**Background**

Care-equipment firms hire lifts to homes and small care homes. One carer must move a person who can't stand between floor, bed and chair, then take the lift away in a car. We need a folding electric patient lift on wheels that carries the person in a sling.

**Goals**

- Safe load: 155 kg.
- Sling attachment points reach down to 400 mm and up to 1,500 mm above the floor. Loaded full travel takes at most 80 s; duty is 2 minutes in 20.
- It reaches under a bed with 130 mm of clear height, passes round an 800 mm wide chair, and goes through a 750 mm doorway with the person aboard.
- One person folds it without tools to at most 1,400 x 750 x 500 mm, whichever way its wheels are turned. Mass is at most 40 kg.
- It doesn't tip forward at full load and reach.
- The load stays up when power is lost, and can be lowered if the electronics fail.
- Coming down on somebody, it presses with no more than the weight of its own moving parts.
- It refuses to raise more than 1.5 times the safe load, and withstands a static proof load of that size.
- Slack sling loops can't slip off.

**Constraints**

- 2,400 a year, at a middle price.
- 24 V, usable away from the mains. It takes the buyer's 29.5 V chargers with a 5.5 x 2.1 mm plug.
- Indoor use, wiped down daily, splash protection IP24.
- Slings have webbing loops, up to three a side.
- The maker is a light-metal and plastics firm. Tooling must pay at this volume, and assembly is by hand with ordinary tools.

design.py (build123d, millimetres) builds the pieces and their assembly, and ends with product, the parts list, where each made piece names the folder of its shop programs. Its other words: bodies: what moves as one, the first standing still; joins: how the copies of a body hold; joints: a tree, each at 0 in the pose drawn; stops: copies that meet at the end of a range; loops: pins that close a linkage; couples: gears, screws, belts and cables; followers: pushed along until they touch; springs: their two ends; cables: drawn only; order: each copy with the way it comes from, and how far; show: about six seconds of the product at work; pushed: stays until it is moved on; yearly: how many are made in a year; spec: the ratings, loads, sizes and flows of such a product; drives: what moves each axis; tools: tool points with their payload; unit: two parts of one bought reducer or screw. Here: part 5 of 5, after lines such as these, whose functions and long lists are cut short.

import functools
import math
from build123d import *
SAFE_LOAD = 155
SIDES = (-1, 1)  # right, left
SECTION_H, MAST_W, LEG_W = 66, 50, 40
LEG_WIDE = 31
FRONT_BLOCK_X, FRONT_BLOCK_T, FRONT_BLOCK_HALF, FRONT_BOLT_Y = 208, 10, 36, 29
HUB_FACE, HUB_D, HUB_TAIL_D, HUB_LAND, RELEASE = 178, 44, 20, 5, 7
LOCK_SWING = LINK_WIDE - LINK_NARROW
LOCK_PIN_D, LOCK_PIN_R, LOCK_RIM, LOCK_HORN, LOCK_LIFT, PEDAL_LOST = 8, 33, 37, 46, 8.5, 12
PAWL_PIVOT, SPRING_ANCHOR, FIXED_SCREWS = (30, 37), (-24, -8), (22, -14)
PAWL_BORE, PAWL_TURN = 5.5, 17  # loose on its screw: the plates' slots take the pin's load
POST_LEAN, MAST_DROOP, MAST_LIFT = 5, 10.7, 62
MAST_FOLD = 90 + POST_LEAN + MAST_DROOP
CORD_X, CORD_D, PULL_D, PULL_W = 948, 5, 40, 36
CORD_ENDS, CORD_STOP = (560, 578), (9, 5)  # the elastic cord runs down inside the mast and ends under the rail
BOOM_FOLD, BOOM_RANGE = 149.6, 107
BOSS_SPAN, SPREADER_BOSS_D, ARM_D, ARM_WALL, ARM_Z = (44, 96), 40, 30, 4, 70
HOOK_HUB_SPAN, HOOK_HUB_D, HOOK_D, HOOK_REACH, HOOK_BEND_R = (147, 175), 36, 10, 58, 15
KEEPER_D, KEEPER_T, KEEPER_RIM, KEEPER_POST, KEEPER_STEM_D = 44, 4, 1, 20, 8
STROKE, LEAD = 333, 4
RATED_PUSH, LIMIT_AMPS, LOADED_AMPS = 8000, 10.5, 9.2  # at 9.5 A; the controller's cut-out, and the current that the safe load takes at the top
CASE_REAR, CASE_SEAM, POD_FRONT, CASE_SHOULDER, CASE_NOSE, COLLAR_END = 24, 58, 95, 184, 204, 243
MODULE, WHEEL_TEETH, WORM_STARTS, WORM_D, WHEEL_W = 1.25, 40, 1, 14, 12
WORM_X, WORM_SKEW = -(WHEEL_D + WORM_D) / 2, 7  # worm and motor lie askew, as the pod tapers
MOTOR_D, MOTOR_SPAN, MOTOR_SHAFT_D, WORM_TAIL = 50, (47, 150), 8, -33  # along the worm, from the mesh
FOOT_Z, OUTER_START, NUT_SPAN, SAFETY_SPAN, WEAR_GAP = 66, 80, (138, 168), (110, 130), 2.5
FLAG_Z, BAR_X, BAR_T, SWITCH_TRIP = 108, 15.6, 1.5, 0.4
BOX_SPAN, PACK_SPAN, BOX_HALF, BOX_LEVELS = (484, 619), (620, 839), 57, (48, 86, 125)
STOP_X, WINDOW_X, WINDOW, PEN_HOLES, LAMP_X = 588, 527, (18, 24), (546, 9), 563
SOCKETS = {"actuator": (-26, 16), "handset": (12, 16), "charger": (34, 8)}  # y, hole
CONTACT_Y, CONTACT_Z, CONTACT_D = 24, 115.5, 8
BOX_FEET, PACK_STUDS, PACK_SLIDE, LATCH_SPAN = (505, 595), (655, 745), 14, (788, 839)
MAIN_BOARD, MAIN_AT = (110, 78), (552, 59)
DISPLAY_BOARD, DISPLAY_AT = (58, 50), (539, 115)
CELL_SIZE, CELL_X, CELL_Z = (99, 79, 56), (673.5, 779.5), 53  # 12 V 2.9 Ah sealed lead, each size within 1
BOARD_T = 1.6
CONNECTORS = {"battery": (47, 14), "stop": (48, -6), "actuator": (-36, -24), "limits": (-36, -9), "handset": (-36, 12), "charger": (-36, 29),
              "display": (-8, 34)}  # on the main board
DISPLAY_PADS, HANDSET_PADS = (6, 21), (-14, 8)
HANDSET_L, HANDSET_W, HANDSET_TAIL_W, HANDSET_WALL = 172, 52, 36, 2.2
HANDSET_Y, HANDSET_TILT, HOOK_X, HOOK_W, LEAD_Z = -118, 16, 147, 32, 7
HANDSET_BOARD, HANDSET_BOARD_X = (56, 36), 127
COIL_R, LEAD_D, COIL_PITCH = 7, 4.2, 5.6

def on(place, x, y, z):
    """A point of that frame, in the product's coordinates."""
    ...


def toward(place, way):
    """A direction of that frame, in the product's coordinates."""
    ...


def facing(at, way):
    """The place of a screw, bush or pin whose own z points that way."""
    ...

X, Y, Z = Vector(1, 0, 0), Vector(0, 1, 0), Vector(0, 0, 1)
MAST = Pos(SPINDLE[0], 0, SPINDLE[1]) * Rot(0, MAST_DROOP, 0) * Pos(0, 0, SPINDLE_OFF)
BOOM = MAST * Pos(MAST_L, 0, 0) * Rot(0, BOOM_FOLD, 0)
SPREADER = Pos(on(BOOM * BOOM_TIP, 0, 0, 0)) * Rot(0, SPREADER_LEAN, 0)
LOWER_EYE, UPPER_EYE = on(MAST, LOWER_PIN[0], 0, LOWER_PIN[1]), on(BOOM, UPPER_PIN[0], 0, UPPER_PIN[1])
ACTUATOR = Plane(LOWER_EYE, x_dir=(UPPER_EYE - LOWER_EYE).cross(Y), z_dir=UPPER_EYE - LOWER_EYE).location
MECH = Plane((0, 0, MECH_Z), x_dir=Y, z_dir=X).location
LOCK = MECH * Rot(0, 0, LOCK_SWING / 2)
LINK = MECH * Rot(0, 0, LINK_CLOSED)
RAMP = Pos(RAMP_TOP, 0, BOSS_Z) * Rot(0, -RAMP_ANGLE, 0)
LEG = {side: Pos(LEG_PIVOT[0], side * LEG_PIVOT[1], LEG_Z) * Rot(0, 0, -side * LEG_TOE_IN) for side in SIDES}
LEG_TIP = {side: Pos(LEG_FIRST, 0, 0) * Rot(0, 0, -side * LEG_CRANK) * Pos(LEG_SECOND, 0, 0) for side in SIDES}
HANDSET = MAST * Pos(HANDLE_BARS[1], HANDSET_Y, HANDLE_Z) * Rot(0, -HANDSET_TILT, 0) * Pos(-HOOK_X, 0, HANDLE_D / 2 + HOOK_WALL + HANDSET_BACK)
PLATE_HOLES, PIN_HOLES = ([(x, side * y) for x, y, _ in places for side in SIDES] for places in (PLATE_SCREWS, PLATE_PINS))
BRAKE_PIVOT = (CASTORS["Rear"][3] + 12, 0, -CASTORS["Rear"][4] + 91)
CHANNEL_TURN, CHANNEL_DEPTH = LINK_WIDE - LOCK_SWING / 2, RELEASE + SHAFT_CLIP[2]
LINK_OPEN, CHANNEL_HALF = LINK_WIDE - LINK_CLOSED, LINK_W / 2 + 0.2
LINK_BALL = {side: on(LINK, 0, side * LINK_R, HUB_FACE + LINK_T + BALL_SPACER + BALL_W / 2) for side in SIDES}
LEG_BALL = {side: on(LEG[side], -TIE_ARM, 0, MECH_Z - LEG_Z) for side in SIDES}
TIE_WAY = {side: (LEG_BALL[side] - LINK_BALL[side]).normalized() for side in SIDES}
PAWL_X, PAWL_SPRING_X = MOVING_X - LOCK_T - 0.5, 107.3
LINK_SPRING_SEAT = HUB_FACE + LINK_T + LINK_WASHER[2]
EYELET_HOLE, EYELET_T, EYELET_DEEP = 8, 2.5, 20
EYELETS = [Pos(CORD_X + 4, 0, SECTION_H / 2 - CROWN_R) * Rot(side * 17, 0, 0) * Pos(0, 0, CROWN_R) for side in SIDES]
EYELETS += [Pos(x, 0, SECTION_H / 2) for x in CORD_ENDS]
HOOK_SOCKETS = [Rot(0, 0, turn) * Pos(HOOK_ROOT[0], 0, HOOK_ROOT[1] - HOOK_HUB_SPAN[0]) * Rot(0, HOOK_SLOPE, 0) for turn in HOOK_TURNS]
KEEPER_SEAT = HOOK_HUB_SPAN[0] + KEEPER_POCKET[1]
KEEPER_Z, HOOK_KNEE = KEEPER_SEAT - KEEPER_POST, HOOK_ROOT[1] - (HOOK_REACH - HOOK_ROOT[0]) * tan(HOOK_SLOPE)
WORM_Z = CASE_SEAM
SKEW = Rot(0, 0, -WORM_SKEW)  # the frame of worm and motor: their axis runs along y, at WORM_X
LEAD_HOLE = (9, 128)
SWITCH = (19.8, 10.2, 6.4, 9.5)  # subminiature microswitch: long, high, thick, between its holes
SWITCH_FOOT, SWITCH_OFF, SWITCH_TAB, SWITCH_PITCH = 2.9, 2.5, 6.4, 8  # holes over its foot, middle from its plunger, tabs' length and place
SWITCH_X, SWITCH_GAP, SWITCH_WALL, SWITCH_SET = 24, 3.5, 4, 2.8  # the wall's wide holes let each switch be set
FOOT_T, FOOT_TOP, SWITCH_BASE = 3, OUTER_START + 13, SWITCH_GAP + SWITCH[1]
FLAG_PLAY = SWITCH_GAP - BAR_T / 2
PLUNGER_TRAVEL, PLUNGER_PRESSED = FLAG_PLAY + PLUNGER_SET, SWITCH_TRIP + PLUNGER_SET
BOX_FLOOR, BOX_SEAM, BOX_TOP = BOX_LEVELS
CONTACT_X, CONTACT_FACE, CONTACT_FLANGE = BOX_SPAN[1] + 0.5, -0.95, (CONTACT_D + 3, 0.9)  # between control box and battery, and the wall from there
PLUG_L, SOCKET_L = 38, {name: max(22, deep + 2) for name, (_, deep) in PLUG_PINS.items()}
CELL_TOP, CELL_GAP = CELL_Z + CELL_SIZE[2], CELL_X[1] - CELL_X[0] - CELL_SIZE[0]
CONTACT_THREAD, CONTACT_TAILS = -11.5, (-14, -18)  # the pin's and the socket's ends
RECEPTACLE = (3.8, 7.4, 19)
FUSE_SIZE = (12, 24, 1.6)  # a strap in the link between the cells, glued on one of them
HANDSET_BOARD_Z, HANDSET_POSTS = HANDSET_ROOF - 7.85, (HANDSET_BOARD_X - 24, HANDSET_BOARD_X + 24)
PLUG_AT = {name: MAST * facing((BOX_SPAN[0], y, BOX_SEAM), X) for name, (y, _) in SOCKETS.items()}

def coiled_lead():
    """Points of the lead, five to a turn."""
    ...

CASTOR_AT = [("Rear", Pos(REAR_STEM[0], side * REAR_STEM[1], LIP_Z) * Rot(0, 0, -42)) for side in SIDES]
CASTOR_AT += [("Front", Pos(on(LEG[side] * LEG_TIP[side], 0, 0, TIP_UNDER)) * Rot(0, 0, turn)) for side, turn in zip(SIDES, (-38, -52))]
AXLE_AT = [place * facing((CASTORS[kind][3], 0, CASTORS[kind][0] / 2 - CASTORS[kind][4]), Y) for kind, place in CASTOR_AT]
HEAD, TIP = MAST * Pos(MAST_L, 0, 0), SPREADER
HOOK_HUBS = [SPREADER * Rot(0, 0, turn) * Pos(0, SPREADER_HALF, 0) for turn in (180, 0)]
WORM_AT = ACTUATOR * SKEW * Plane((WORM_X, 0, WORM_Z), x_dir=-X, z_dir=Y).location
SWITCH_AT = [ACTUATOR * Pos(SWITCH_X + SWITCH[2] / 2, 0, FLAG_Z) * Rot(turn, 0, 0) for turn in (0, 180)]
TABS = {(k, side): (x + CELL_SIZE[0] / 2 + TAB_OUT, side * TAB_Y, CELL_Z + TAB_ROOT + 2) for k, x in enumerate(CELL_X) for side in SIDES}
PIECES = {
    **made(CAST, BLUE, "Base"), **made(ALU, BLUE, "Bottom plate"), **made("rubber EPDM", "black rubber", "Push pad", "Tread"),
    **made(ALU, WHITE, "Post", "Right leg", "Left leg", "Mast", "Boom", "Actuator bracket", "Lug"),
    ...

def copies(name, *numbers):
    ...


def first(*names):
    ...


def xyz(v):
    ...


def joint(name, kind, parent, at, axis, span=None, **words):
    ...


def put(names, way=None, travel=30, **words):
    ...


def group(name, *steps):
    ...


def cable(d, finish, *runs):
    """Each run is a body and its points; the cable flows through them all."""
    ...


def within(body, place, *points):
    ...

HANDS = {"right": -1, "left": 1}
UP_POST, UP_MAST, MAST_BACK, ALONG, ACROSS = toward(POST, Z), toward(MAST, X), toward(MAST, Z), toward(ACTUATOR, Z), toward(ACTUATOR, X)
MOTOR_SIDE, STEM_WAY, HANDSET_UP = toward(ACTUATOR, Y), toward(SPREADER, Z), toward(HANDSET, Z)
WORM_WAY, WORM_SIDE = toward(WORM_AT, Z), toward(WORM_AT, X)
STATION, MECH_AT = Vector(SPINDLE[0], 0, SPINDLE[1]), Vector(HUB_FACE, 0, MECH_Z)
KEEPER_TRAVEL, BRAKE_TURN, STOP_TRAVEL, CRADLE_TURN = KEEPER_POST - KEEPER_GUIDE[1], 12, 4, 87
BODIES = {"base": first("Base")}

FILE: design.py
for k, hand in enumerate(HANDS, 1):
    BODIES |= {
        f"{hand} leg": [f"{hand.title()} leg-1", f"Leg root-{k}", f"Leg tip-{k}", *copies("Leg screw", 3 * k - 2, 3 * k - 1, 3 * k),
                        *copies("Leg bush", 2 * k - 1, 2 * k), f"Front castor stem-{k}",
                        f"Rod end ball-{2 * k}", f"Arm screw-{k}", *copies("Ball spacer", 4 * k - 1, 4 * k)],
        f"{hand} tie rod": [f"Tie rod-{k}", *copies("Rod end", 2 * k - 1, 2 * k), *copies("Lock nut", 2 * k - 1, 2 * k)],
        f"{hand} rear swivel": [f"Rear castor body-{k}"], f"{hand} rear wheels": [f"Rear castor wheels-{k}"], f"{hand} brake": [f"Rear castor brake-{k}"],
        f"{hand} front swivel": [f"Front castor body-{k}"], f"{hand} front wheels": [f"Front castor wheels-{k}"], f"{hand} keeper": [f"Keeper-{k}"],
    }
SEALED_SOCKETS = [f"{name.title()} {part}-1" for name in SOCKETS for part in ("socket", "socket seal")]
CONTROL_BOX = [*first("Control base", "Control cover", "Main board", "Display board", "Display", "Lens", "Front foil", "Light pipe", "Stop switch", "Stop nut",
                      "Control seal", "Middle control seal", "Short control seal", "Actuator plug", "Handset plug"), *SEALED_SOCKETS,
               *copies("Box foot screw", 1, 2), *copies("Case screw", *range(1, 11)), *copies("Main board screw", 1, 2, 3, 4),
               *copies("Display screw", 1, 2, 3, 4), *copies("Contact pin", 1, 2), *copies("Contact nut", 1, 2, 3, 4)]
BATTERY = [*first("Battery base", "Battery cover", "Battery seal", "Battery vent", "Battery latch", "Pack fuse", "Cell spacer"), *copies("Cell terminal", 1, 2, 3, 4), *copies("Cell pad", 1, 2, 3, 4),
           *(name for piece in ("Cell", "Stud insert", "Battery stud", "Latch screw", "Contact socket", "Contact insulator") for name in copies(piece, 1, 2))]
HAND_CONTROL = [*first("Handset front", "Handset back", "Keypad", "Handset board", "Handset hook", "Lead sleeve"),
                *copies("Handset board screw", 1, 2), *copies("Handset screw", 1, 2)]
BODIES |= {
    "hub": first("Hub", "Moving plate", "Back plate", "Pawl screw", "Anchor pin", "Hub spacer", "Hub circlip", "Pawl spring"),
    "pawl": first("Pawl", "Lock pin"),
    "pedal": ["Pedal-1", *copies("Tread plate", 1, 2), *copies("Tread", 1, 2)],
    "release": first("Release shaft", "Knob spacer", "Release knob", "Shaft clip", "Link washer"),
    "link": ["Link-1", *copies("Rod end ball", 1, 3), *copies("Ball spacer", 1, 2, 5, 6), *copies("Link pin", 1, 2)],
    "spindle": ["Spindle-1", *copies("Mast knob", 1, 2), *copies("Clamp sleeve", 1, 2)],
    "mast": [*first("Mast", "Actuator bracket", "Handle", "Rail", "Cord pull", "Pivot pin", "Lower pin", "Pin clip"),
             *copies("Foot screw", 1, 2, 3, 4), *copies("Saddle screw", 1, 2, 3, 4), *copies("Eyelet", 1, 2, 3, 4), *copies("Rail clip", 1, 2, 3, 4),
             *(name for piece in ("Foot block", "Saddle", "Rail spacer", "Rail screw", "Cord stop", "Pivot cap", "Pivot screw") for name in copies(piece, 1, 2)),
             *CONTROL_BOX, *BATTERY, *HAND_CONTROL],
    "stop button": first("Stop button"),
    "cradle": first("Cradle"),
    "boom": [*first("Boom", "Boom root", "Lug", "Lug bush"), *copies("Cross pin", 1, 2), *copies("Boom pad", 1, 2), *copies("Pivot bush", 1, 2),
             "Pivot pin-2", *copies("Pivot cap", 3, 4), *copies("Pivot screw", 3, 4)],
    "hanger": [*first("Swivel hub", "Swivel stem", "Stem pin"), *copies("Pivot bush", 3, 4)],
    "spreader": ["Spreader boss-1", *copies("Hook", *range(1, 7)),
                 *(name for piece in ("Swivel bush", "Spreader arm", "Hook hub", "Keeper screw", "Keeper spring", "Padding") for name in copies(piece, 1, 2))],
    "actuator": [*first("Rear housing", "Front housing", "Housing seal", "Collar seal", "Rear eye", "Brake washer", "Brake cup", "Thrust bearing seat",
                        "Brake spring", "Screw bearing outer", "Tube foot", "Worm bearing outer", "Motor", "Motor plate", "Strain relief", "Outer tube", "Guide bush", "Tube cap", "Wiper ring"),
                 *copies("Housing screw", 1, 2, 3, 4, 5), *(name for piece in ("Tube foot screw", "Motor screw", "Limit switch") for name in copies(piece, 1, 2)),
                 *(name for piece in ("Switch screw", "Switch washer", "Switch nut") for name in copies(piece, 1, 2, 3, 4))],
    "switch bar": first("Switch bar"), "low plunger": ["Switch plunger-1"], "high plunger": ["Switch plunger-2"],
    "nut": first("Drive nut", "Safety nut", "Safety washer"),
    "piston": first("Piston tube", "Piston ring", "Rod eye", "Upper pin", "Upper pin nut"),
    "screw": first("Lead screw", "Worm wheel", "Wheel pin", "Thrust bearing race", "Screw bearing inner"),
    "worm": first("Worm", "Worm set screw", "Worm bearing inner", "Motor rotor"),
}

# Castor stems, the rod eye and all screws that are pivots or sit in moving links go in with thread locker
JOINS = [
    ["Push pad-1", "Base-1", "snap"], ["Hub bush-1", "Rear block-1", "press"], ["Anchor pin-1", "Moving plate-1", "press"], ["Lock pin-1", "Pawl-1", "press"],
    ["Post-1", "Base-1", "glue"], ["Boom root-1", "Boom-1", "glue"], *([name, "Base-1", "press"] for name in copies("Plate pin", 1, 2, 3, 4)),
    ["Actuator bracket-1", "Mast-1", "weld"], ["Lug-1", "Boom-1", "weld"], ["Lug bush-1", "Lug-1", "press"],
    *([f"Leg bush-{k}", f"Leg root-{(k + 1) // 2}", "press"] for k in (1, 2, 3, 4)),
    *([f"Pivot bush-{k}", seat, "press"] for k, seat in zip((1, 2, 3, 4), first("Boom root", "Boom root", "Swivel hub", "Swivel hub"))),
    *([name, "Mast-1", "press"] for name in copies("Eyelet", 1, 2, 3, 4)), *([name, "Rail-1", "clamp"] for name in copies("Rail clip", 1, 2, 3, 4)),
    *([f"Hook-{k}", f"Hook hub-{(k + 2) // 3}", "weld"] for k in range(1, 7)),
    *(join for k in (1, 2) for join in (
        [f"Tread plate-{k}", "Pedal-1", "weld"], [f"Tread-{k}", f"Tread plate-{k}", "glue"], [f"Saddle-{k}", "Handle-1", "weld"],
        [f"Cross pin-{k}", "Boom root-1", "press"],
        [f"Boom pad-{k}", "Boom-1", "glue"], [f"Swivel bush-{k}", "Spreader boss-1", "press"],
        [f"Spreader arm-{k}", "Spreader boss-1", "weld"], [f"Spreader arm-{k}", f"Hook hub-{k}", "weld"],
        [f"Stud insert-{k}", "Battery base-1", "press"], [f"Link pin-{k}", "Link-1", "press"])),
    ["Padding-1", "Padding-2", "glue"], ["Stem pin-1", "Swivel hub-1", "press"],
    ["Wheel pin-1", "Lead screw-1", "press"], ["Thrust bearing race-1", "Lead screw-1", "press"],
    ["Screw bearing inner-1", "Lead screw-1", "press"], ["Screw bearing outer-1", "Tube foot-1", "press"],
    ["Worm bearing inner-1", "Worm-1", "press"], ["Outer tube-1", "Tube foot-1", "glue"], ["Tube cap-1", "Outer tube-1", "glue"], ["Brake washer-1", "Rear eye-1", "glue"],
    ["Strain relief-1", "Rear housing-1", "snap"], ["Piston ring-1", "Piston tube-1", "snap"], ["Wiper ring-1", "Tube cap-1", "press"],
    ["Display-1", "Display board-1", "solder"], ["Lens-1", "Control cover-1", "glue"], ["Actuator plug-1", "Actuator socket-1", "press"],
    ["Handset plug-1", "Handset socket-1", "press"], ["Front foil-1", "Control cover-1", "glue"], ["Light pipe-1", "Control cover-1", "glue"], ["Handset back-1", "Handset front-1", "glue"],
    ["Pack fuse-1", "Cell-2", "glue"], ["Cell spacer-1", "Cell-1", "glue"], ["Battery vent-1", "Battery base-1", "glue"],
    *(join for k in (1, 2, 3, 4) for join in ([f"Cell pad-{k}", "Battery cover-1", "glue"], [f"Cell terminal-{k}", f"Cell-{(k + 1) // 2}", "press"])),
    ["Battery latch-1", "Rail-1", "snap"], ["Handset hook-1", "Handset back-1", "glue"], ["Handset hook-1", "Handle-1", "snap"],
]

STANDING, RELEASED = {"fold": -MAST_FOLD}, {"hub": 0, "release": 0}
SEATED = {"spline": 0}  # the boom's weight keeps the piston tube on the nut
WORKING = {**STANDING, **SEATED}
LEGS_OPEN = {**RELEASED, "link": LINK_OPEN}
LEGS_SET = {**LEGS_OPEN, "release": -RELEASE}
# The pedal is trodden, and the pawl's spring centres it. The open link is locked in the hub's channel, and the closed legs are tied by the cord.
# In use the sling holds the spreader plumb; stowed, it stands on its head in the cradle
JOINTS = [
    joint("hub", "hinge", "base", MECH_AT, X, [-LOCK_SWING, 0], after={"link": LINK_OPEN, "release": -RELEASE, "pedal": -PEDAL_LOST}, holds_by=["Lock pin-1", "Fixed plate-1"]),
    joint("pedal", "hinge", "hub", MECH_AT, X, [-PEDAL_LOST, PEDAL_LOST], holds_by="hand"),
    joint("pawl", "hinge", "hub", on(LOCK, *PAWL_PIVOT, PAWL_X), -X, [0, PAWL_TURN]),
    joint("release", "slide", "hub", MECH_AT, X, [-RELEASE, 0], after={"hub": 0, "link": LINK_OPEN}),
    joint("link", "hinge", "release", MECH_AT, X, [0, LINK_OPEN], after=RELEASED, holds_by="hand"),
    joint("lower", "slide", "base", STATION, UP_POST, [-MAST_LIFT, 0], moves="spindle", after=STANDING, holds_by=["Clamp sleeve-1", "Post-1"]),
    joint("fold", "hinge", "spindle", STATION, Y, [-MAST_FOLD, 0], moves="mast", holds_by="hand"),
    joint("boom", "hinge", "mast", HEAD.position, -Y, [0, BOOM_RANGE], after=WORKING),
    joint("actuator", "hinge", "mast", LOWER_EYE, Y, [-20, 20], after=WORKING),
    joint("stroke", "slide", "actuator", UPPER_EYE, ALONG, [0, STROKE], moves="nut", after=WORKING),
    joint("spline", "slide", "nut", UPPER_EYE, ALONG, [0, STROKE], moves="piston", after={**STANDING, "stroke": 0}, lifts_off=True),
    joint("screw", "hinge", "actuator", on(ACTUATOR, 0, 0, WORM_Z), ALONG),
    joint("worm", "hinge", "actuator", WORM_AT.position, WORM_WAY),
    joint("switch bar", "slide", "actuator", on(ACTUATOR, BAR_X, 0, NUT_SPAN[0]), ALONG, [SWITCH_TRIP - FLAG_PLAY, SWITCH_TRIP + FLAG_PLAY]),
    joint("low plunger", "slide", "actuator", on(SWITCH_AT[0], 0, 0, -SWITCH_GAP), ALONG, [PLUNGER_PRESSED - PLUNGER_TRAVEL, PLUNGER_PRESSED]),
    joint("high plunger", "slide", "actuator", on(SWITCH_AT[1], 0, 0, -SWITCH_GAP), ALONG, [0, PLUNGER_TRAVEL]),
    joint("swing", "hinge", "boom", TIP.position, Y, [-90, 44], moves="hanger", after={**WORKING, "stroke": STROKE / 2}, holds_by="load"),
    joint("swivel", "hinge", "hanger", on(SPREADER, 0, 0, ARM_Z), STEM_WAY, moves="spreader", after={**WORKING, "stroke": STROKE / 2}),
    joint("cradle", "hinge", "mast", LOWER_EYE, Y, [0, CRADLE_TURN], holds_by="hand"),
    joint("stop button", "slide", "mast", on(MAST, STOP_X, 0, BOX_TOP), -MAST_BACK, [0, STOP_TRAVEL], holds_by=["Stop button-1", "Stop switch-1"]),
]
LOOPS = [{"between": ["piston", "boom"], "at": xyz(UPPER_EYE), "axis": xyz(Y)}]
SPRINGS = [{"copy": "Link spring-1", "from": ["release", xyz(on(MECH, 0, 0, LINK_SPRING_SEAT))], "to": ["base", xyz(on(MECH, 0, 0, FRONT_BLOCK_X))]},
           {"copy": "Pawl spring-1", "from": ["hub", xyz(on(LOCK, *SPRING_ANCHOR, PAWL_SPRING_X))], "to": ["pawl", xyz(on(LOCK, 0, LOCK_PIN_R, PAWL_SPRING_X))]}]
for k, (hand, side) in enumerate(HANDS.items()):
    (_, rear), (_, front) = CASTOR_AT[k], CASTOR_AT[k + 2]
    JOINTS += [
        joint(f"{hand} leg", "hinge", "base", LEG[side].position, Z * side, [0, LEG_WIDE + 0.1], after=RELEASED),
        joint(f"{hand} tie rod", "ball", f"{hand} leg", LEG_BALL[side], TIE_WAY[side], [-45, 45], after=RELEASED),
        joint(f"{hand} rear swivel", "hinge", "base", rear.position, Z),
        joint(f"{hand} rear wheels", "hinge", f"{hand} rear swivel", AXLE_AT[k].position, toward(rear, Y)),
        joint(f"{hand} brake", "hinge", f"{hand} rear swivel", on(rear, *BRAKE_PIVOT), toward(rear, Y), [0, BRAKE_TURN],
              holds_by=[f"Rear castor brake-{k + 1}", f"Rear castor body-{k + 1}"]),
        joint(f"{hand} front swivel", "hinge", f"{hand} leg", front.position, Z, after=LEGS_OPEN),
        joint(f"{hand} front wheels", "hinge", f"{hand} front swivel", AXLE_AT[k + 2].position, toward(front, Y)),
        joint(f"{hand} keeper", "slide", "spreader", on(HOOK_HUBS[k], 0, 0, KEEPER_Z), STEM_WAY, [0, KEEPER_TRAVEL]),
    ]
    LOOPS += [{"between": [f"{hand} tie rod", "link"], "at": xyz(LINK_BALL[side]), "axis": xyz(X), "type": "ball"}]
    SPRINGS += [{"copy": f"Keeper spring-{k + 1}", "from": [f"{hand} keeper", xyz(on(HOOK_HUBS[k], 0, 0, KEEPER_Z + KEEPER_T))],
                 "to": ["spreader", xyz(on(HOOK_HUBS[k], 0, 0, KEEPER_SEAT))]}]


def leg_steps(k, hand, side):
    return [group(f"{hand} leg", put(f"{hand.title()} leg-1"), put(f"Leg root-{k}", toward(LEG[side], -X), 130), put(f"Leg bush-{2 * k - 1}", -Z), put(f"Leg bush-{2 * k}", Z),
                  put(f"Leg tip-{k}", toward(LEG[side] * LEG_TIP[side], X), 110), put(copies("Leg screw", 3 * k - 2, 3 * k - 1, 3 * k), -Z),
                  put([f"Front castor {part}-{k}" for part in ("stem", "body", "wheels")], -Z)),
            put(f"@{hand} leg", path=[xyz(-Z * 1.5), xyz(X * 25), xyz(-Z * 120)]), put(f"Leg pin-{k}", -Z, 120),
            put(copies("Ball spacer", 4 * k - 1, 4 * k), toward(LEG[side], -X), 15), put(f"Arm screw-{k}", -Z, 60)]


def tie_steps(k, hand, side):
    way = TIE_WAY[side]
    return [group(f"{hand} tie rod", put(f"Tie rod-{k}"), put(f"Lock nut-{2 * k - 1}", -way), put(f"Lock nut-{2 * k}", way),
                  put([f"Rod end-{2 * k - 1}", f"Rod end ball-{2 * k - 1}"], -way), put([f"Rod end-{2 * k}", f"Rod end ball-{2 * k}"], way)),
            put(f"@{hand} tie rod", way), put(copies("Ball spacer", 4 * k - 3, 4 * k - 2), toward(LINK, X * -side), 15), put(f"Link pin-{k}", X)]


def pivot_steps(k):
    return [put(f"Pivot pin-{k}", -Y, 60), *(put(f"{piece}-{2 * k - 1 + n}", Y * side) for piece in ("Pivot cap", "Pivot screw") for n, side in enumerate(SIDES))]


def hook_steps(k, side):
    return [put(f"Spreader arm-{k}", toward(SPREADER, Y * side)), put(f"Hook hub-{k}", toward(SPREADER, Y * side)),
            *(put(f"Hook-{3 * k - 2 + n}", toward(HOOK_HUBS[k - 1] * socket, X)) for n, socket in enumerate(HOOK_SOCKETS))]


def keeper_steps(k):
    """The keeper, with its spring squeezed, is slid in between two hooks and let down on their tips."""
    return [group(f"keeper {k}", put(f"Keeper-{k}"), put(f"Keeper spring-{k}", STEM_WAY, 20)),
            put(f"@keeper {k}", path=[xyz(STEM_WAY * 5), xyz(toward(HOOK_HUBS[k - 1] * Rot(0, 0, 45), X) * 80)]), put(f"Keeper screw-{k}", -STEM_WAY, 40)]


BASE_STEPS = [
    put("Base-1"), put("Push pad-1", toward(RAMP, Z)), put("Post-1", UP_POST, 100), put(copies("Post screw", 1, 2), -UP_POST, 110),
    group("lock", put("Rear block-1"), put("Hub bush-1", X), put("Fixed plate-1", -X), put(copies("Fixed plate screw", 1, 2), -X), put("Hub-1", X, 70),
          group("moving plate", put("Moving plate-1"), put("Anchor pin-1", -X), group("pawl", put("Pawl-1"), put("Lock pin-1", -X)),
                put("@pawl", -X), put("Pawl screw-1", -X), put("Pawl spring-1", -X)),
          put("@moving plate", -X, 40), put("Hub spacer-1", -X),
          group("pedal", put("Pedal-1"), put(copies("Tread plate", 1, 2), toward(LOCK, Y)), put(copies("Tread", 1, 2), toward(LOCK, Y))),
          put("@pedal", -X), put("Back plate-1", -X), put("Hub circlip-1", -X),
          group("link", put("Link-1"), *(step for k, (hand, side) in enumerate(HANDS.items(), 1) for step in tie_steps(k, hand, side))),
          group("release", put("Release shaft-1"), put("Shaft clip-1", toward(LOCK * Rot(0, 0, CHANNEL_TURN), -Y))),
          put("@release", X, 60), put("@link", X, 60), put("Link washer-1", X, 50), put("Link spring-1", X, 50), put("Front block-1", X)),
    put("@lock", -Z, 180), put(copies("Rear block bolt", 1, 2), -Z, 80), put(copies("Front block bolt", 1, 2), -Z, 70),
    *(step for k, (hand, side) in enumerate(HANDS.items(), 1) for step in leg_steps(k, hand, side)),
    group("knob", put("Release knob-1"), put("Knob spacer-1", -X, 40)), put("@knob", X, 40),
    put("Bottom plate-1", -Z), put(copies("Plate pin", 1, 2, 3, 4), -Z), put(copies("Plate screw", *range(1, len(PLATE_HOLES) + 1)), -Z),
    *(put([f"Rear castor {part}-{k}" for part in ("stem", "body", "wheels", "brake")], -Z) for k in (1, 2)),
]
ACTUATOR_STEPS = [
    put("Rear housing-1"), put("Strain relief-1", -ALONG, 15), put("Rear eye-1", ALONG, 80), put("Brake washer-1", ALONG, 45),
    group("gearing", put(first("Lead screw", "Drive nut", "Safety nut", "Safety washer")), put("Switch bar-1", ACROSS),
          group("tube foot", put("Tube foot-1"), put(first("Screw bearing inner", "Screw bearing outer"), -ALONG),
                *(put([f"Limit switch-{k}", f"Switch plunger-{k}"], MOTOR_SIDE, 40) for k in (1, 2)),
                put(copies("Switch nut", 1, 2, 3, 4), -ACROSS, 10), put(copies("Switch washer", 1, 2, 3, 4), ACROSS), put(copies("Switch screw", 1, 2, 3, 4), ACROSS)),
          put("@tube foot", -ALONG, 100, turn={"at": xyz(LOWER_EYE), "axis": xyz(ALONG), "angle": 60}),
          put("Worm wheel-1", -ALONG, 40), put("Wheel pin-1", WORM_WAY), put("Brake spring-1", -ALONG),
          put(first("Thrust bearing race", "Thrust bearing seat"), -ALONG), put("Brake cup-1", -ALONG),
          group("motor", put(first("Motor", "Motor rotor")), put("Motor plate-1", -WORM_WAY), put(copies("Motor screw", 1, 2), -WORM_WAY), put("Worm-1", -WORM_WAY),
                put("Worm set screw-1", WORM_SIDE), put(first("Worm bearing inner", "Worm bearing outer"), -WORM_WAY)), put("@motor", WORM_SIDE, 40)),
    put("@gearing", ALONG, 60), put(copies("Tube foot screw", 1, 2), ALONG),
    group("piston", put("Piston tube-1"), put("Piston ring-1", -ALONG, 40), put("Rod eye-1", ALONG)), put("@piston", ALONG, 380),
    put("Outer tube-1", ALONG, 580), put("Housing seal-1", ALONG, 600), put("Front housing-1", ALONG, 600), put(copies("Housing screw", 1, 2, 3, 4, 5), -ALONG, 64),
    put("Collar seal-1", ALONG, 420), put("Guide bush-1", ALONG, 80), put("Tube cap-1", ALONG, 90), put("Wiper ring-1", ALONG, 60),
]
BOOM_STEPS = [
    put("Boom-1"), put("Lug-1", toward(BOOM, -Z)), put("Lug bush-1", Y), put("Boom root-1", toward(BOOM, -X), 110), put(copies("Cross pin", 1, 2), -Y, 60),
    *(put(f"{piece}-{k}", Y * side) for piece in ("Boom pad", "Pivot bush") for k, side in enumerate(SIDES, 1)),
    group("spreader", put("Spreader boss-1"), *(step for k, side in enumerate(SIDES, 1) for step in hook_steps(k, side)),
          put("Swivel bush-1", -STEM_WAY), put("Swivel bush-2", STEM_WAY), put("Swivel stem-1", STEM_WAY, 100),
          group("swivel hub", put("Swivel hub-1"), put("Pivot bush-3", -Y), put("Pivot bush-4", Y)), put("@swivel hub", -STEM_WAY, 40), put("Stem pin-1", toward(SPREADER, X), 50),
          *(step for k in (1, 2) for step in keeper_steps(k)), put("Padding-1", toward(SPREADER, X)), put("Padding-2", toward(SPREADER, -X))),
    put("@spreader", STEM_WAY, 70), *pivot_steps(2),
]
CONTROL_STEPS = [
    put("Control base-1", MAST_BACK), put(copies("Box foot screw", 1, 2), MAST_BACK, 50), put("Main board-1", MAST_BACK, 40),
    put(copies("Main board screw", 1, 2, 3, 4), MAST_BACK, 40),
    put(first("Control seal", "Middle control seal", "Short control seal"), MAST_BACK), *(put(SEALED_SOCKETS[k:k + 2], MAST_BACK) for k in (0, 2, 4)),
    group("control cover", put("Control cover-1"), *(put(name, MAST_BACK) for name in first("Lens", "Front foil", "Light pipe")),
          put(first("Stop switch", "Stop button"), MAST_BACK, 40), put("Stop nut-1", -MAST_BACK, 40),
          put(copies("Contact pin", 1, 2), UP_MAST), put(copies("Contact nut", 1, 2), -UP_MAST, 12),
          group("display", put("Display board-1"), put("Display-1", MAST_BACK)), put("@display", -MAST_BACK, 40), put(copies("Display screw", 1, 2, 3, 4), -MAST_BACK, 40)),
    put("@control cover", MAST_BACK), put(copies("Case screw", 1, 2, 3, 4), MAST_BACK, 55), put("Actuator plug-1", -UP_MAST, 34), put("Handset plug-1", -UP_MAST, 14),
    group("battery", put("Battery base-1"), put("Battery vent-1", MAST_BACK), put(copies("Stud insert", 1, 2), -MAST_BACK), put(copies("Battery stud", 1, 2), -MAST_BACK),
          put("Battery latch-1", -MAST_BACK), put(copies("Latch screw", 1, 2), -MAST_BACK),
          put("Cell-1", MAST_BACK, 40), put("Cell spacer-1", UP_MAST, 10), put("Cell-2", MAST_BACK, 60),
          put("Pack fuse-1", MAST_BACK), put(copies("Cell terminal", 1, 2, 3, 4), MAST_BACK), put("Battery seal-1", MAST_BACK, 40),
          group("battery cover", put("Battery cover-1"), *(put([f"Contact socket-{k}", f"Contact insulator-{k}"], -UP_MAST) for k in (1, 2)),
                put(copies("Contact nut", 3, 4), UP_MAST, 16), put(copies("Cell pad", 1, 2, 3, 4), -MAST_BACK, 40)),
          put("@battery cover", MAST_BACK, 40), put(copies("Case screw", *range(5, 11)), MAST_BACK, 55)),
    put("@battery", path=[xyz(UP_MAST * PACK_SLIDE), xyz(MAST_BACK * 60)]),
    group("handset", put("Handset front-1"), put("Keypad-1", -HANDSET_UP), put("Handset board-1", -HANDSET_UP),
          put(copies("Handset board screw", 1, 2), -HANDSET_UP), put("Lead sleeve-1", -HANDSET_UP),
          put("Handset back-1", -HANDSET_UP), put(copies("Handset screw", 1, 2), -HANDSET_UP), put("Handset hook-1", -HANDSET_UP)),
    put("@handset", toward(HANDSET, X)),
]
MAST_STEPS = [
    put("Mast-1"), put("Actuator bracket-1", -MAST_BACK),
    *(step for k, side in enumerate(SIDES, 1) for step in (put(f"Foot block-{k}", Y * side), put(copies("Foot screw", 2 * k - 1, 2 * k), Y * side))),
    *(put(f"Eyelet-{k}", toward(MAST * place, Z), 10) for k, place in enumerate(EYELETS, 1)),
    put(copies("Cord stop", 1, 2), MAST_BACK), put(copies("Rail spacer", 1, 2), MAST_BACK), put("Rail-1", MAST_BACK), put(copies("Rail screw", 1, 2), MAST_BACK),
    put(copies("Rail clip", 1, 2, 3, 4), MAST_BACK, 15),
    group("handle", put("Handle-1"), put(copies("Saddle", 1, 2), -MAST_BACK)), put("@handle", MAST_BACK),
    put(copies("Saddle screw", 1, 2, 3, 4), MAST_BACK), put("Cord pull-1", MAST_BACK),
    put("Cradle-1", toward(MAST, -Z), 120), group("actuator", *ACTUATOR_STEPS), put("@actuator", ALONG, 40),
    put("Lower pin-1", Y, 60), put("Pin clip-1", toward(facing(LOWER_EYE, -Y), -X)),
    group("boom", *BOOM_STEPS), put("@boom", -Z, 150), *pivot_steps(1), put("Upper pin-1", Y, 50), put("Upper pin nut-1", -Y),
]
ORDER = [*BASE_STEPS, group("mast", *MAST_STEPS), put("@mast", UP_POST, 300), put("Spindle-1", -Y, 60),
         *(put(f"{piece}-{k}", Y * side) for piece in ("Clamp sleeve", "Mast knob") for k, side in enumerate(SIDES, 1)), *CONTROL_STEPS]

LEAD_WAY = [(507, -35, 401), (406, -50, 416), (349, -75, 395), (315, -105, 344), (312, -124, 277)]
MAIN_TOP = MAIN_AT[1] + BOARD_T
MOTOR_TABS, SWITCH_MID = [tuple(on(SKEW, WORM_X + side * 14, MOTOR_SPAN[1] + 5, WORM_Z)) for side in SIDES], SWITCH_X + SWITCH[2] / 2
SWITCH_TABS = {(y, way): (SWITCH_MID, SWITCH_PITCH * y - way * SWITCH_OFF, FLAG_Z + way * (SWITCH_BASE + SWITCH_TAB)) for y in SIDES for way in SIDES}
HANDSET_CORES = [(-3, "red rubber"), (-1, "yellow rubber"), (1, "green rubber"), (3, "black rubber")]
LEAD_INSIDE = (*LEAD_HOLE, CASE_REAR + 12)


def to_board(name, across=0, along=0):
    """A wire's last two points, down into that connector of the main board."""
    x, y = CONNECTORS[name]
    return (MAIN_AT[0] + x + along, y + across, MAIN_TOP + 16), (MAIN_AT[0] + x + along, y + across, MAIN_TOP)


def to_terminal(name, across, way):
    """A wire's last points, level into that screw terminal from the board's nearer end."""
    x, y = CONNECTORS[name]
    return [(MAIN_AT[0] + x + way * out, y + across, MAIN_TOP + up) for out, up in ((14, 12), (12.5, 6.5), (7, 5), (0, 5))]


def from_socket(name, across=0):
    return [(BOX_SPAN[0] + x, SOCKETS[name][0] + across, BOX_SEAM) for x in (SOCKET_L[name], SOCKET_L[name] + 5)]


def cord_inside(x, side):
    """The elastic cord from its stop up the mast's bore to an eyelet."""
    top = SECTION_H / 2
    return within("mast", MAST, (x, 0, top + EYELET_T + CORD_STOP[1]), (x, 0, top), (x, 0, top - 10), (x + 9, side * 4, 10), (x + 36, side * 8, 4), (x + 80, side * 8, 4),
                  (CORD_X - 80, side * 8, 4), (CORD_X - 24, side * 8, 4), (CORD_X - 3, side * 10, 8))


def from_tab(k, side):
    """A wire's first points, out of that cell's terminal and over the cell's edge."""
    x, y, z = TABS[k, side]
    return (x, y, z + RECEPTACLE[2]), (x, y, CELL_TOP + 3)


def to_contact(side):
    return (680, side * 26, CONTACT_Z), (CONTACT_X - CONTACT_TAILS[1], side * CONTACT_Y, CONTACT_Z)


def to_fuse(side):
    return (CELL_X[1] - side * 5, side * 28, CELL_TOP + 4), (CELL_X[1], side * (FUSE_SIZE[1] / 2 + 4), CELL_TOP + FUSE_SIZE[2] + 0.6)


# Supply: two cells in series, with a PTC fuse between them, give 24 V, 2.9 Ah, through the 25 A contacts to the main board's 15 A fuse.
# Actuator: 24 V, 9.2 A, over two cores of 1 mm2 in its lead. Two 30 A relays reverse it, and short it at rest; a MOSFET in series starts it softly
# and stops it at 10.5 A, a limit that is trimmed to 8.8 kN at each lift's load test, and either of them alone can switch it off.
# Control rail: 24 V, 0.1 A, through a PTC fuse and the stop button, which so cuts relays, MOSFET and logic. It feeds each relay's coil through
# its limit switch, over the lead's three thin cores, and the handset's two keys through 4k7, over the coiled lead.
# Emergency lowering: the pen key under the cover's foil switches the control rail straight to the down relay's driver and the MOSFET; it needs no logic.
# Logic: 5 V, 30 mA from the main board's regulator, and to the display board by a flat cable. A key or the charger wakes it;
# it switches itself off when idle or when the cells are low, and then draws nothing.
# Charging: 29.5 V, 0.65 A from a plug-in charger, by the charger socket and a diode on the main board; the controller senses it and blocks the motor.
CABLES = [
    cable(5.8, "#ebe8e4 rubber", within("mast", PLUG_AT["actuator"], (0, 0, -PLUG_L), (0, 0, -PLUG_L - 12)), ("mast", *LEAD_WAY[:-1]), ("actuator", LEAD_WAY[-1]),
          within("actuator", ACTUATOR, (*LEAD_HOLE, CASE_REAR - 12), (*LEAD_HOLE, CASE_REAR), LEAD_INSIDE)),
    cable(LEAD_D, "#dfe0dc rubber", ("mast", *coiled_lead())),
    *(cable(1, colour, within("mast", HANDSET, (HANDSET_WALL + 2.5, 0.6 * y, LEAD_Z), (22, 8 + 0.55 * y, LEAD_Z - 2), (55, 8 + 0.55 * y, LEAD_Z - 3),
                              *((HANDSET_BOARD_X + HANDSET_PADS[0] - x, HANDSET_PADS[1] + y, HANDSET_BOARD_Z - 2.65) for x in (20, 6.3))))
      for y, colour in HANDSET_CORES),
    cable(1.8, "blue rubber", within("actuator", ACTUATOR, LEAD_INSIDE, (13, 133, 45), (14, 141, 61), (12, 152, 64), (7, 160, 63), MOTOR_TABS[1])),
    cable(1.8, "brown rubber", within("actuator", ACTUATOR, LEAD_INSIDE, (13, 129, 48), (13, 132, 72), (4, 146, 84), (-10, 158, 82), (-25, 161, 70), MOTOR_TABS[0])),
    cable(1, "yellow rubber", within("actuator", ACTUATOR, LEAD_INSIDE, (13, 124, 48), (13, 120, 70), (10, 106, 79),
                                     (16, 70, 78), (25, 32, 78), (SWITCH_MID, 16, 80), SWITCH_TABS[1, -1])),
    cable(1, "green rubber", within("actuator", ACTUATOR, LEAD_INSIDE, (13, 126, 48), (13, 122, 72), (9, 106, 84), (13, 66, 83),
                                    (21, 30, 92), (25, 24, 124), (SWITCH_MID, 12, 135), SWITCH_TABS[1, 1])),
    cable(1, "red rubber", within("actuator", ACTUATOR, LEAD_INSIDE, (13, 122, 48), (13, 118, 68), (10, 106, 77), (16, 70, 76), (27, 32, 76), (37, 15, 76),
                                  (37.5, 0, 76), (36, -16, 76), (29, -16, 78), SWITCH_TABS[-1, -1])),
    cable(1, "red rubber", within("actuator", ACTUATOR, SWITCH_TABS[-1, -1], (SWITCH_MID, -12, 81), (SWITCH_MID, -23, 90),
                                  (SWITCH_MID, -24, 126), (SWITCH_MID, -16, 135), SWITCH_TABS[-1, 1])),
    cable(2.2, "black rubber", within("mast", MAST, *from_tab(0, -1), (715, -30, CONTACT_Z), *to_contact(-1))),
    cable(2.2, "red rubber", within("mast", MAST, *from_tab(1, 1), (822, 32, CONTACT_Z + 1), (780, 28, CONTACT_Z + 2), (730, 26, CONTACT_Z + 2), *to_contact(1))),
    cable(2.2, "blue rubber", within("mast", MAST, *from_tab(0, 1), (738, 34, CELL_TOP + 6), (760, 35, CELL_TOP + 4), *to_fuse(1))),
    cable(2.2, "blue rubber", within("mast", MAST, *from_tab(1, -1), (822, -34, CELL_TOP + 6), (800, -35, CELL_TOP + 4), *to_fuse(-1))),
    *(wire for side, colour in zip(SIDES, ("black rubber", "red rubber")) for wire in (
        cable(2.2, colour, within("mast", MAST, (CONTACT_X + CONTACT_TAILS[0], side * CONTACT_Y, CONTACT_Z),
                                  (598, side * 22, 106), (608, 14 + side * 6, 88), *to_terminal("battery", side * 2.5, 1))),
        cable(1.4, "red rubber", within("mast", MAST, (STOP_X, side * 4, BOX_TOP - 33), (STOP_X + 4, side * 3 - 2, 86), *to_board("stop", side * 1.25))),
        cable(1.8, colour, within("mast", MAST, *from_socket("actuator", side * 2.5), (514, side * 2.5 - 34, 85), (507, side * 2.5 - 38, 81),
                                  (501, side * 2.5 - 32, 76), *to_terminal("actuator", side * 2.5, -1))),
        cable(1.4, colour, within("mast", MAST, *from_socket("charger", side * 1.25), *to_board("charger", side * 1.25))))),
    *(cable(1, colour, within("mast", MAST, *from_socket("actuator", 5.5 + 0.4 * y), *to_board("limits", y)))
      for y, colour in ((-2.5, "yellow rubber"), (0, "red rubber"), (2.5, "green rubber"))),
    *(cable(1.2, colour, within("mast", MAST, *from_socket("handset", y), *to_board("handset", 1.25 * y))) for y, colour in HANDSET_CORES),
    *(cable(1, "grey rubber", within("mast", MAST, *((DISPLAY_AT[0] + DISPLAY_PADS[0] + x, DISPLAY_PADS[1], DISPLAY_AT[1] - z) for z in (5, 16)),
                                     *to_board("display", along=x))) for x in range(-7, 8, 2)),
    cable(CORD_D, "black rubber", cord_inside(CORD_ENDS[0], -1), within("mast", MAST * EYELETS[1], (0, 0, -12), (0, 0, 4)),
          within("mast", MAST, *((CORD_X, y, SECTION_H / 2 + PULL_D / 2 + z) for y, z in ((-25, -6), (-18, 1), (0, 1), (18, 1), (25, -6)))),
          within("mast", MAST * EYELETS[0], (0, 0, 4), (0, 0, -12)), ("mast", *cord_inside(CORD_ENDS[1], 1)[:0:-1])),
]

product = {
    "name": "Folding electric patient lift", "yearly": 2400, "pieces": PIECES, "bodies": BODIES, "joins": JOINS, "joints": JOINTS, "loops": LOOPS, "springs": SPRINGS,
    "stops": [*({"joint": "hub", "at": at, "between": ["Lock pin-1", "Fixed plate-1"]} for at in (-LOCK_SWING, 0)),
              *({"joint": "link", "at": at, "between": ["Link-1", "Hub-1"]} for at in (0, LINK_OPEN)), {"joint": "fold", "at": 0, "between": ["Mast-1", "Post-1"]},
              {"joint": "lower", "at": -MAST_LIFT, "between": ["Spindle-1", "Post-1"]}, {"joint": "lower", "at": 0, "between": ["Spindle-1", "Post-1"]}],
    "couples": [{"follows": "screw", "drive": "stroke", "ratio": -360 / LEAD, "between": ["Lead screw-1", "Drive nut-1"], "unit": True},
                {"follows": "worm", "drive": "screw", "ratio": WHEEL_TEETH / WORM_STARTS, "between": ["Worm-1", "Worm wheel-1"], "unit": True}],
    "followers": [{"joint": "pawl", "between": ["Lock pin-1", "Pedal-1"], "toward": -1}, {"joint": "switch bar", "between": ["Switch bar-1", "Drive nut-1"], "pushed": True},
                  {"joint": "low plunger", "between": ["Switch plunger-1", "Switch bar-1"], "toward": 1},
                  {"joint": "high plunger", "between": ["Switch plunger-2", "Switch bar-1"], "toward": -1}],
    "cables": CABLES,
    # Motor, worm 1 : 40 (65%) and screw (40%) push with 8 kN at the rated 9.5 A, and with 8.8 kN at the cut-out of 10.5 A.
    # The upright lift needs 5 to 7.7 kN, the most at the very top (9.2 A, 2890 rpm), which leaves 14% in hand.
    # The peak is what motor and gearing give at 14 A (0.74 N m, 19 N m on the wheel). The controller never asks for it, but screw and brake hold it in the proof test.
    # The actuator cannot pull: only the boom's weight brings it down, and on an obstacle the nut runs on alone.
    # The screw locks itself at 4 degrees. Should its friction fall to 0.04, it turns back with 0.27 N m a kN, and the brake washer holds with 0.6 to 0.9
    "drives": [{"joint": "stroke", "by": ["Motor-1", "Motor rotor-1"], "rated": RATED_PUSH, "peak": 1.5 * RATED_PUSH, "speed": 4.8, "brake": True}],
    "tools": [{"on": "Spreader boss-1", "at": xyz(on(SPREADER, 0, 0, HOOK_HUB_SPAN[1])), "payload_kg": SAFE_LOAD}],
    "order": ORDER,
    "show": [{"move": LEGS_OPEN, "seconds": 0.7}, {"move": {**LEGS_SET, **STANDING}, "seconds": 1.1}, {"move": {"lower": -MAST_LIFT, "cradle": CRADLE_TURN}, "seconds": 0.4},
             {"move": {**SEATED, "stroke": STROKE / 4, "swing": -50}, "seconds": 0.7}, {"move": {**SEATED, "stroke": STROKE, "swing": 28, "cradle": 0}, "seconds": 1.4},
             {"move": {"swivel": 180, "pedal": -PEDAL_LOST}, "seconds": 0.7},
             {"move": {**LEGS_SET, "hub": -LOCK_SWING}, "seconds": 0.5}, {"move": {**SEATED, "stroke": STROKE / 2, "swing": -23, "pedal": 0}, "seconds": 1}],
    "spec": {"size": [1180, None, 450], "grams": 36200, "volts": 24, "ip": 24,
             "loads": [{"on": hook, "newtons": round(SAFE_LOAD * 9.81 / 2), "way": xyz(STEM_WAY)} for hook in copies("Hook", 2, 5)]},
}
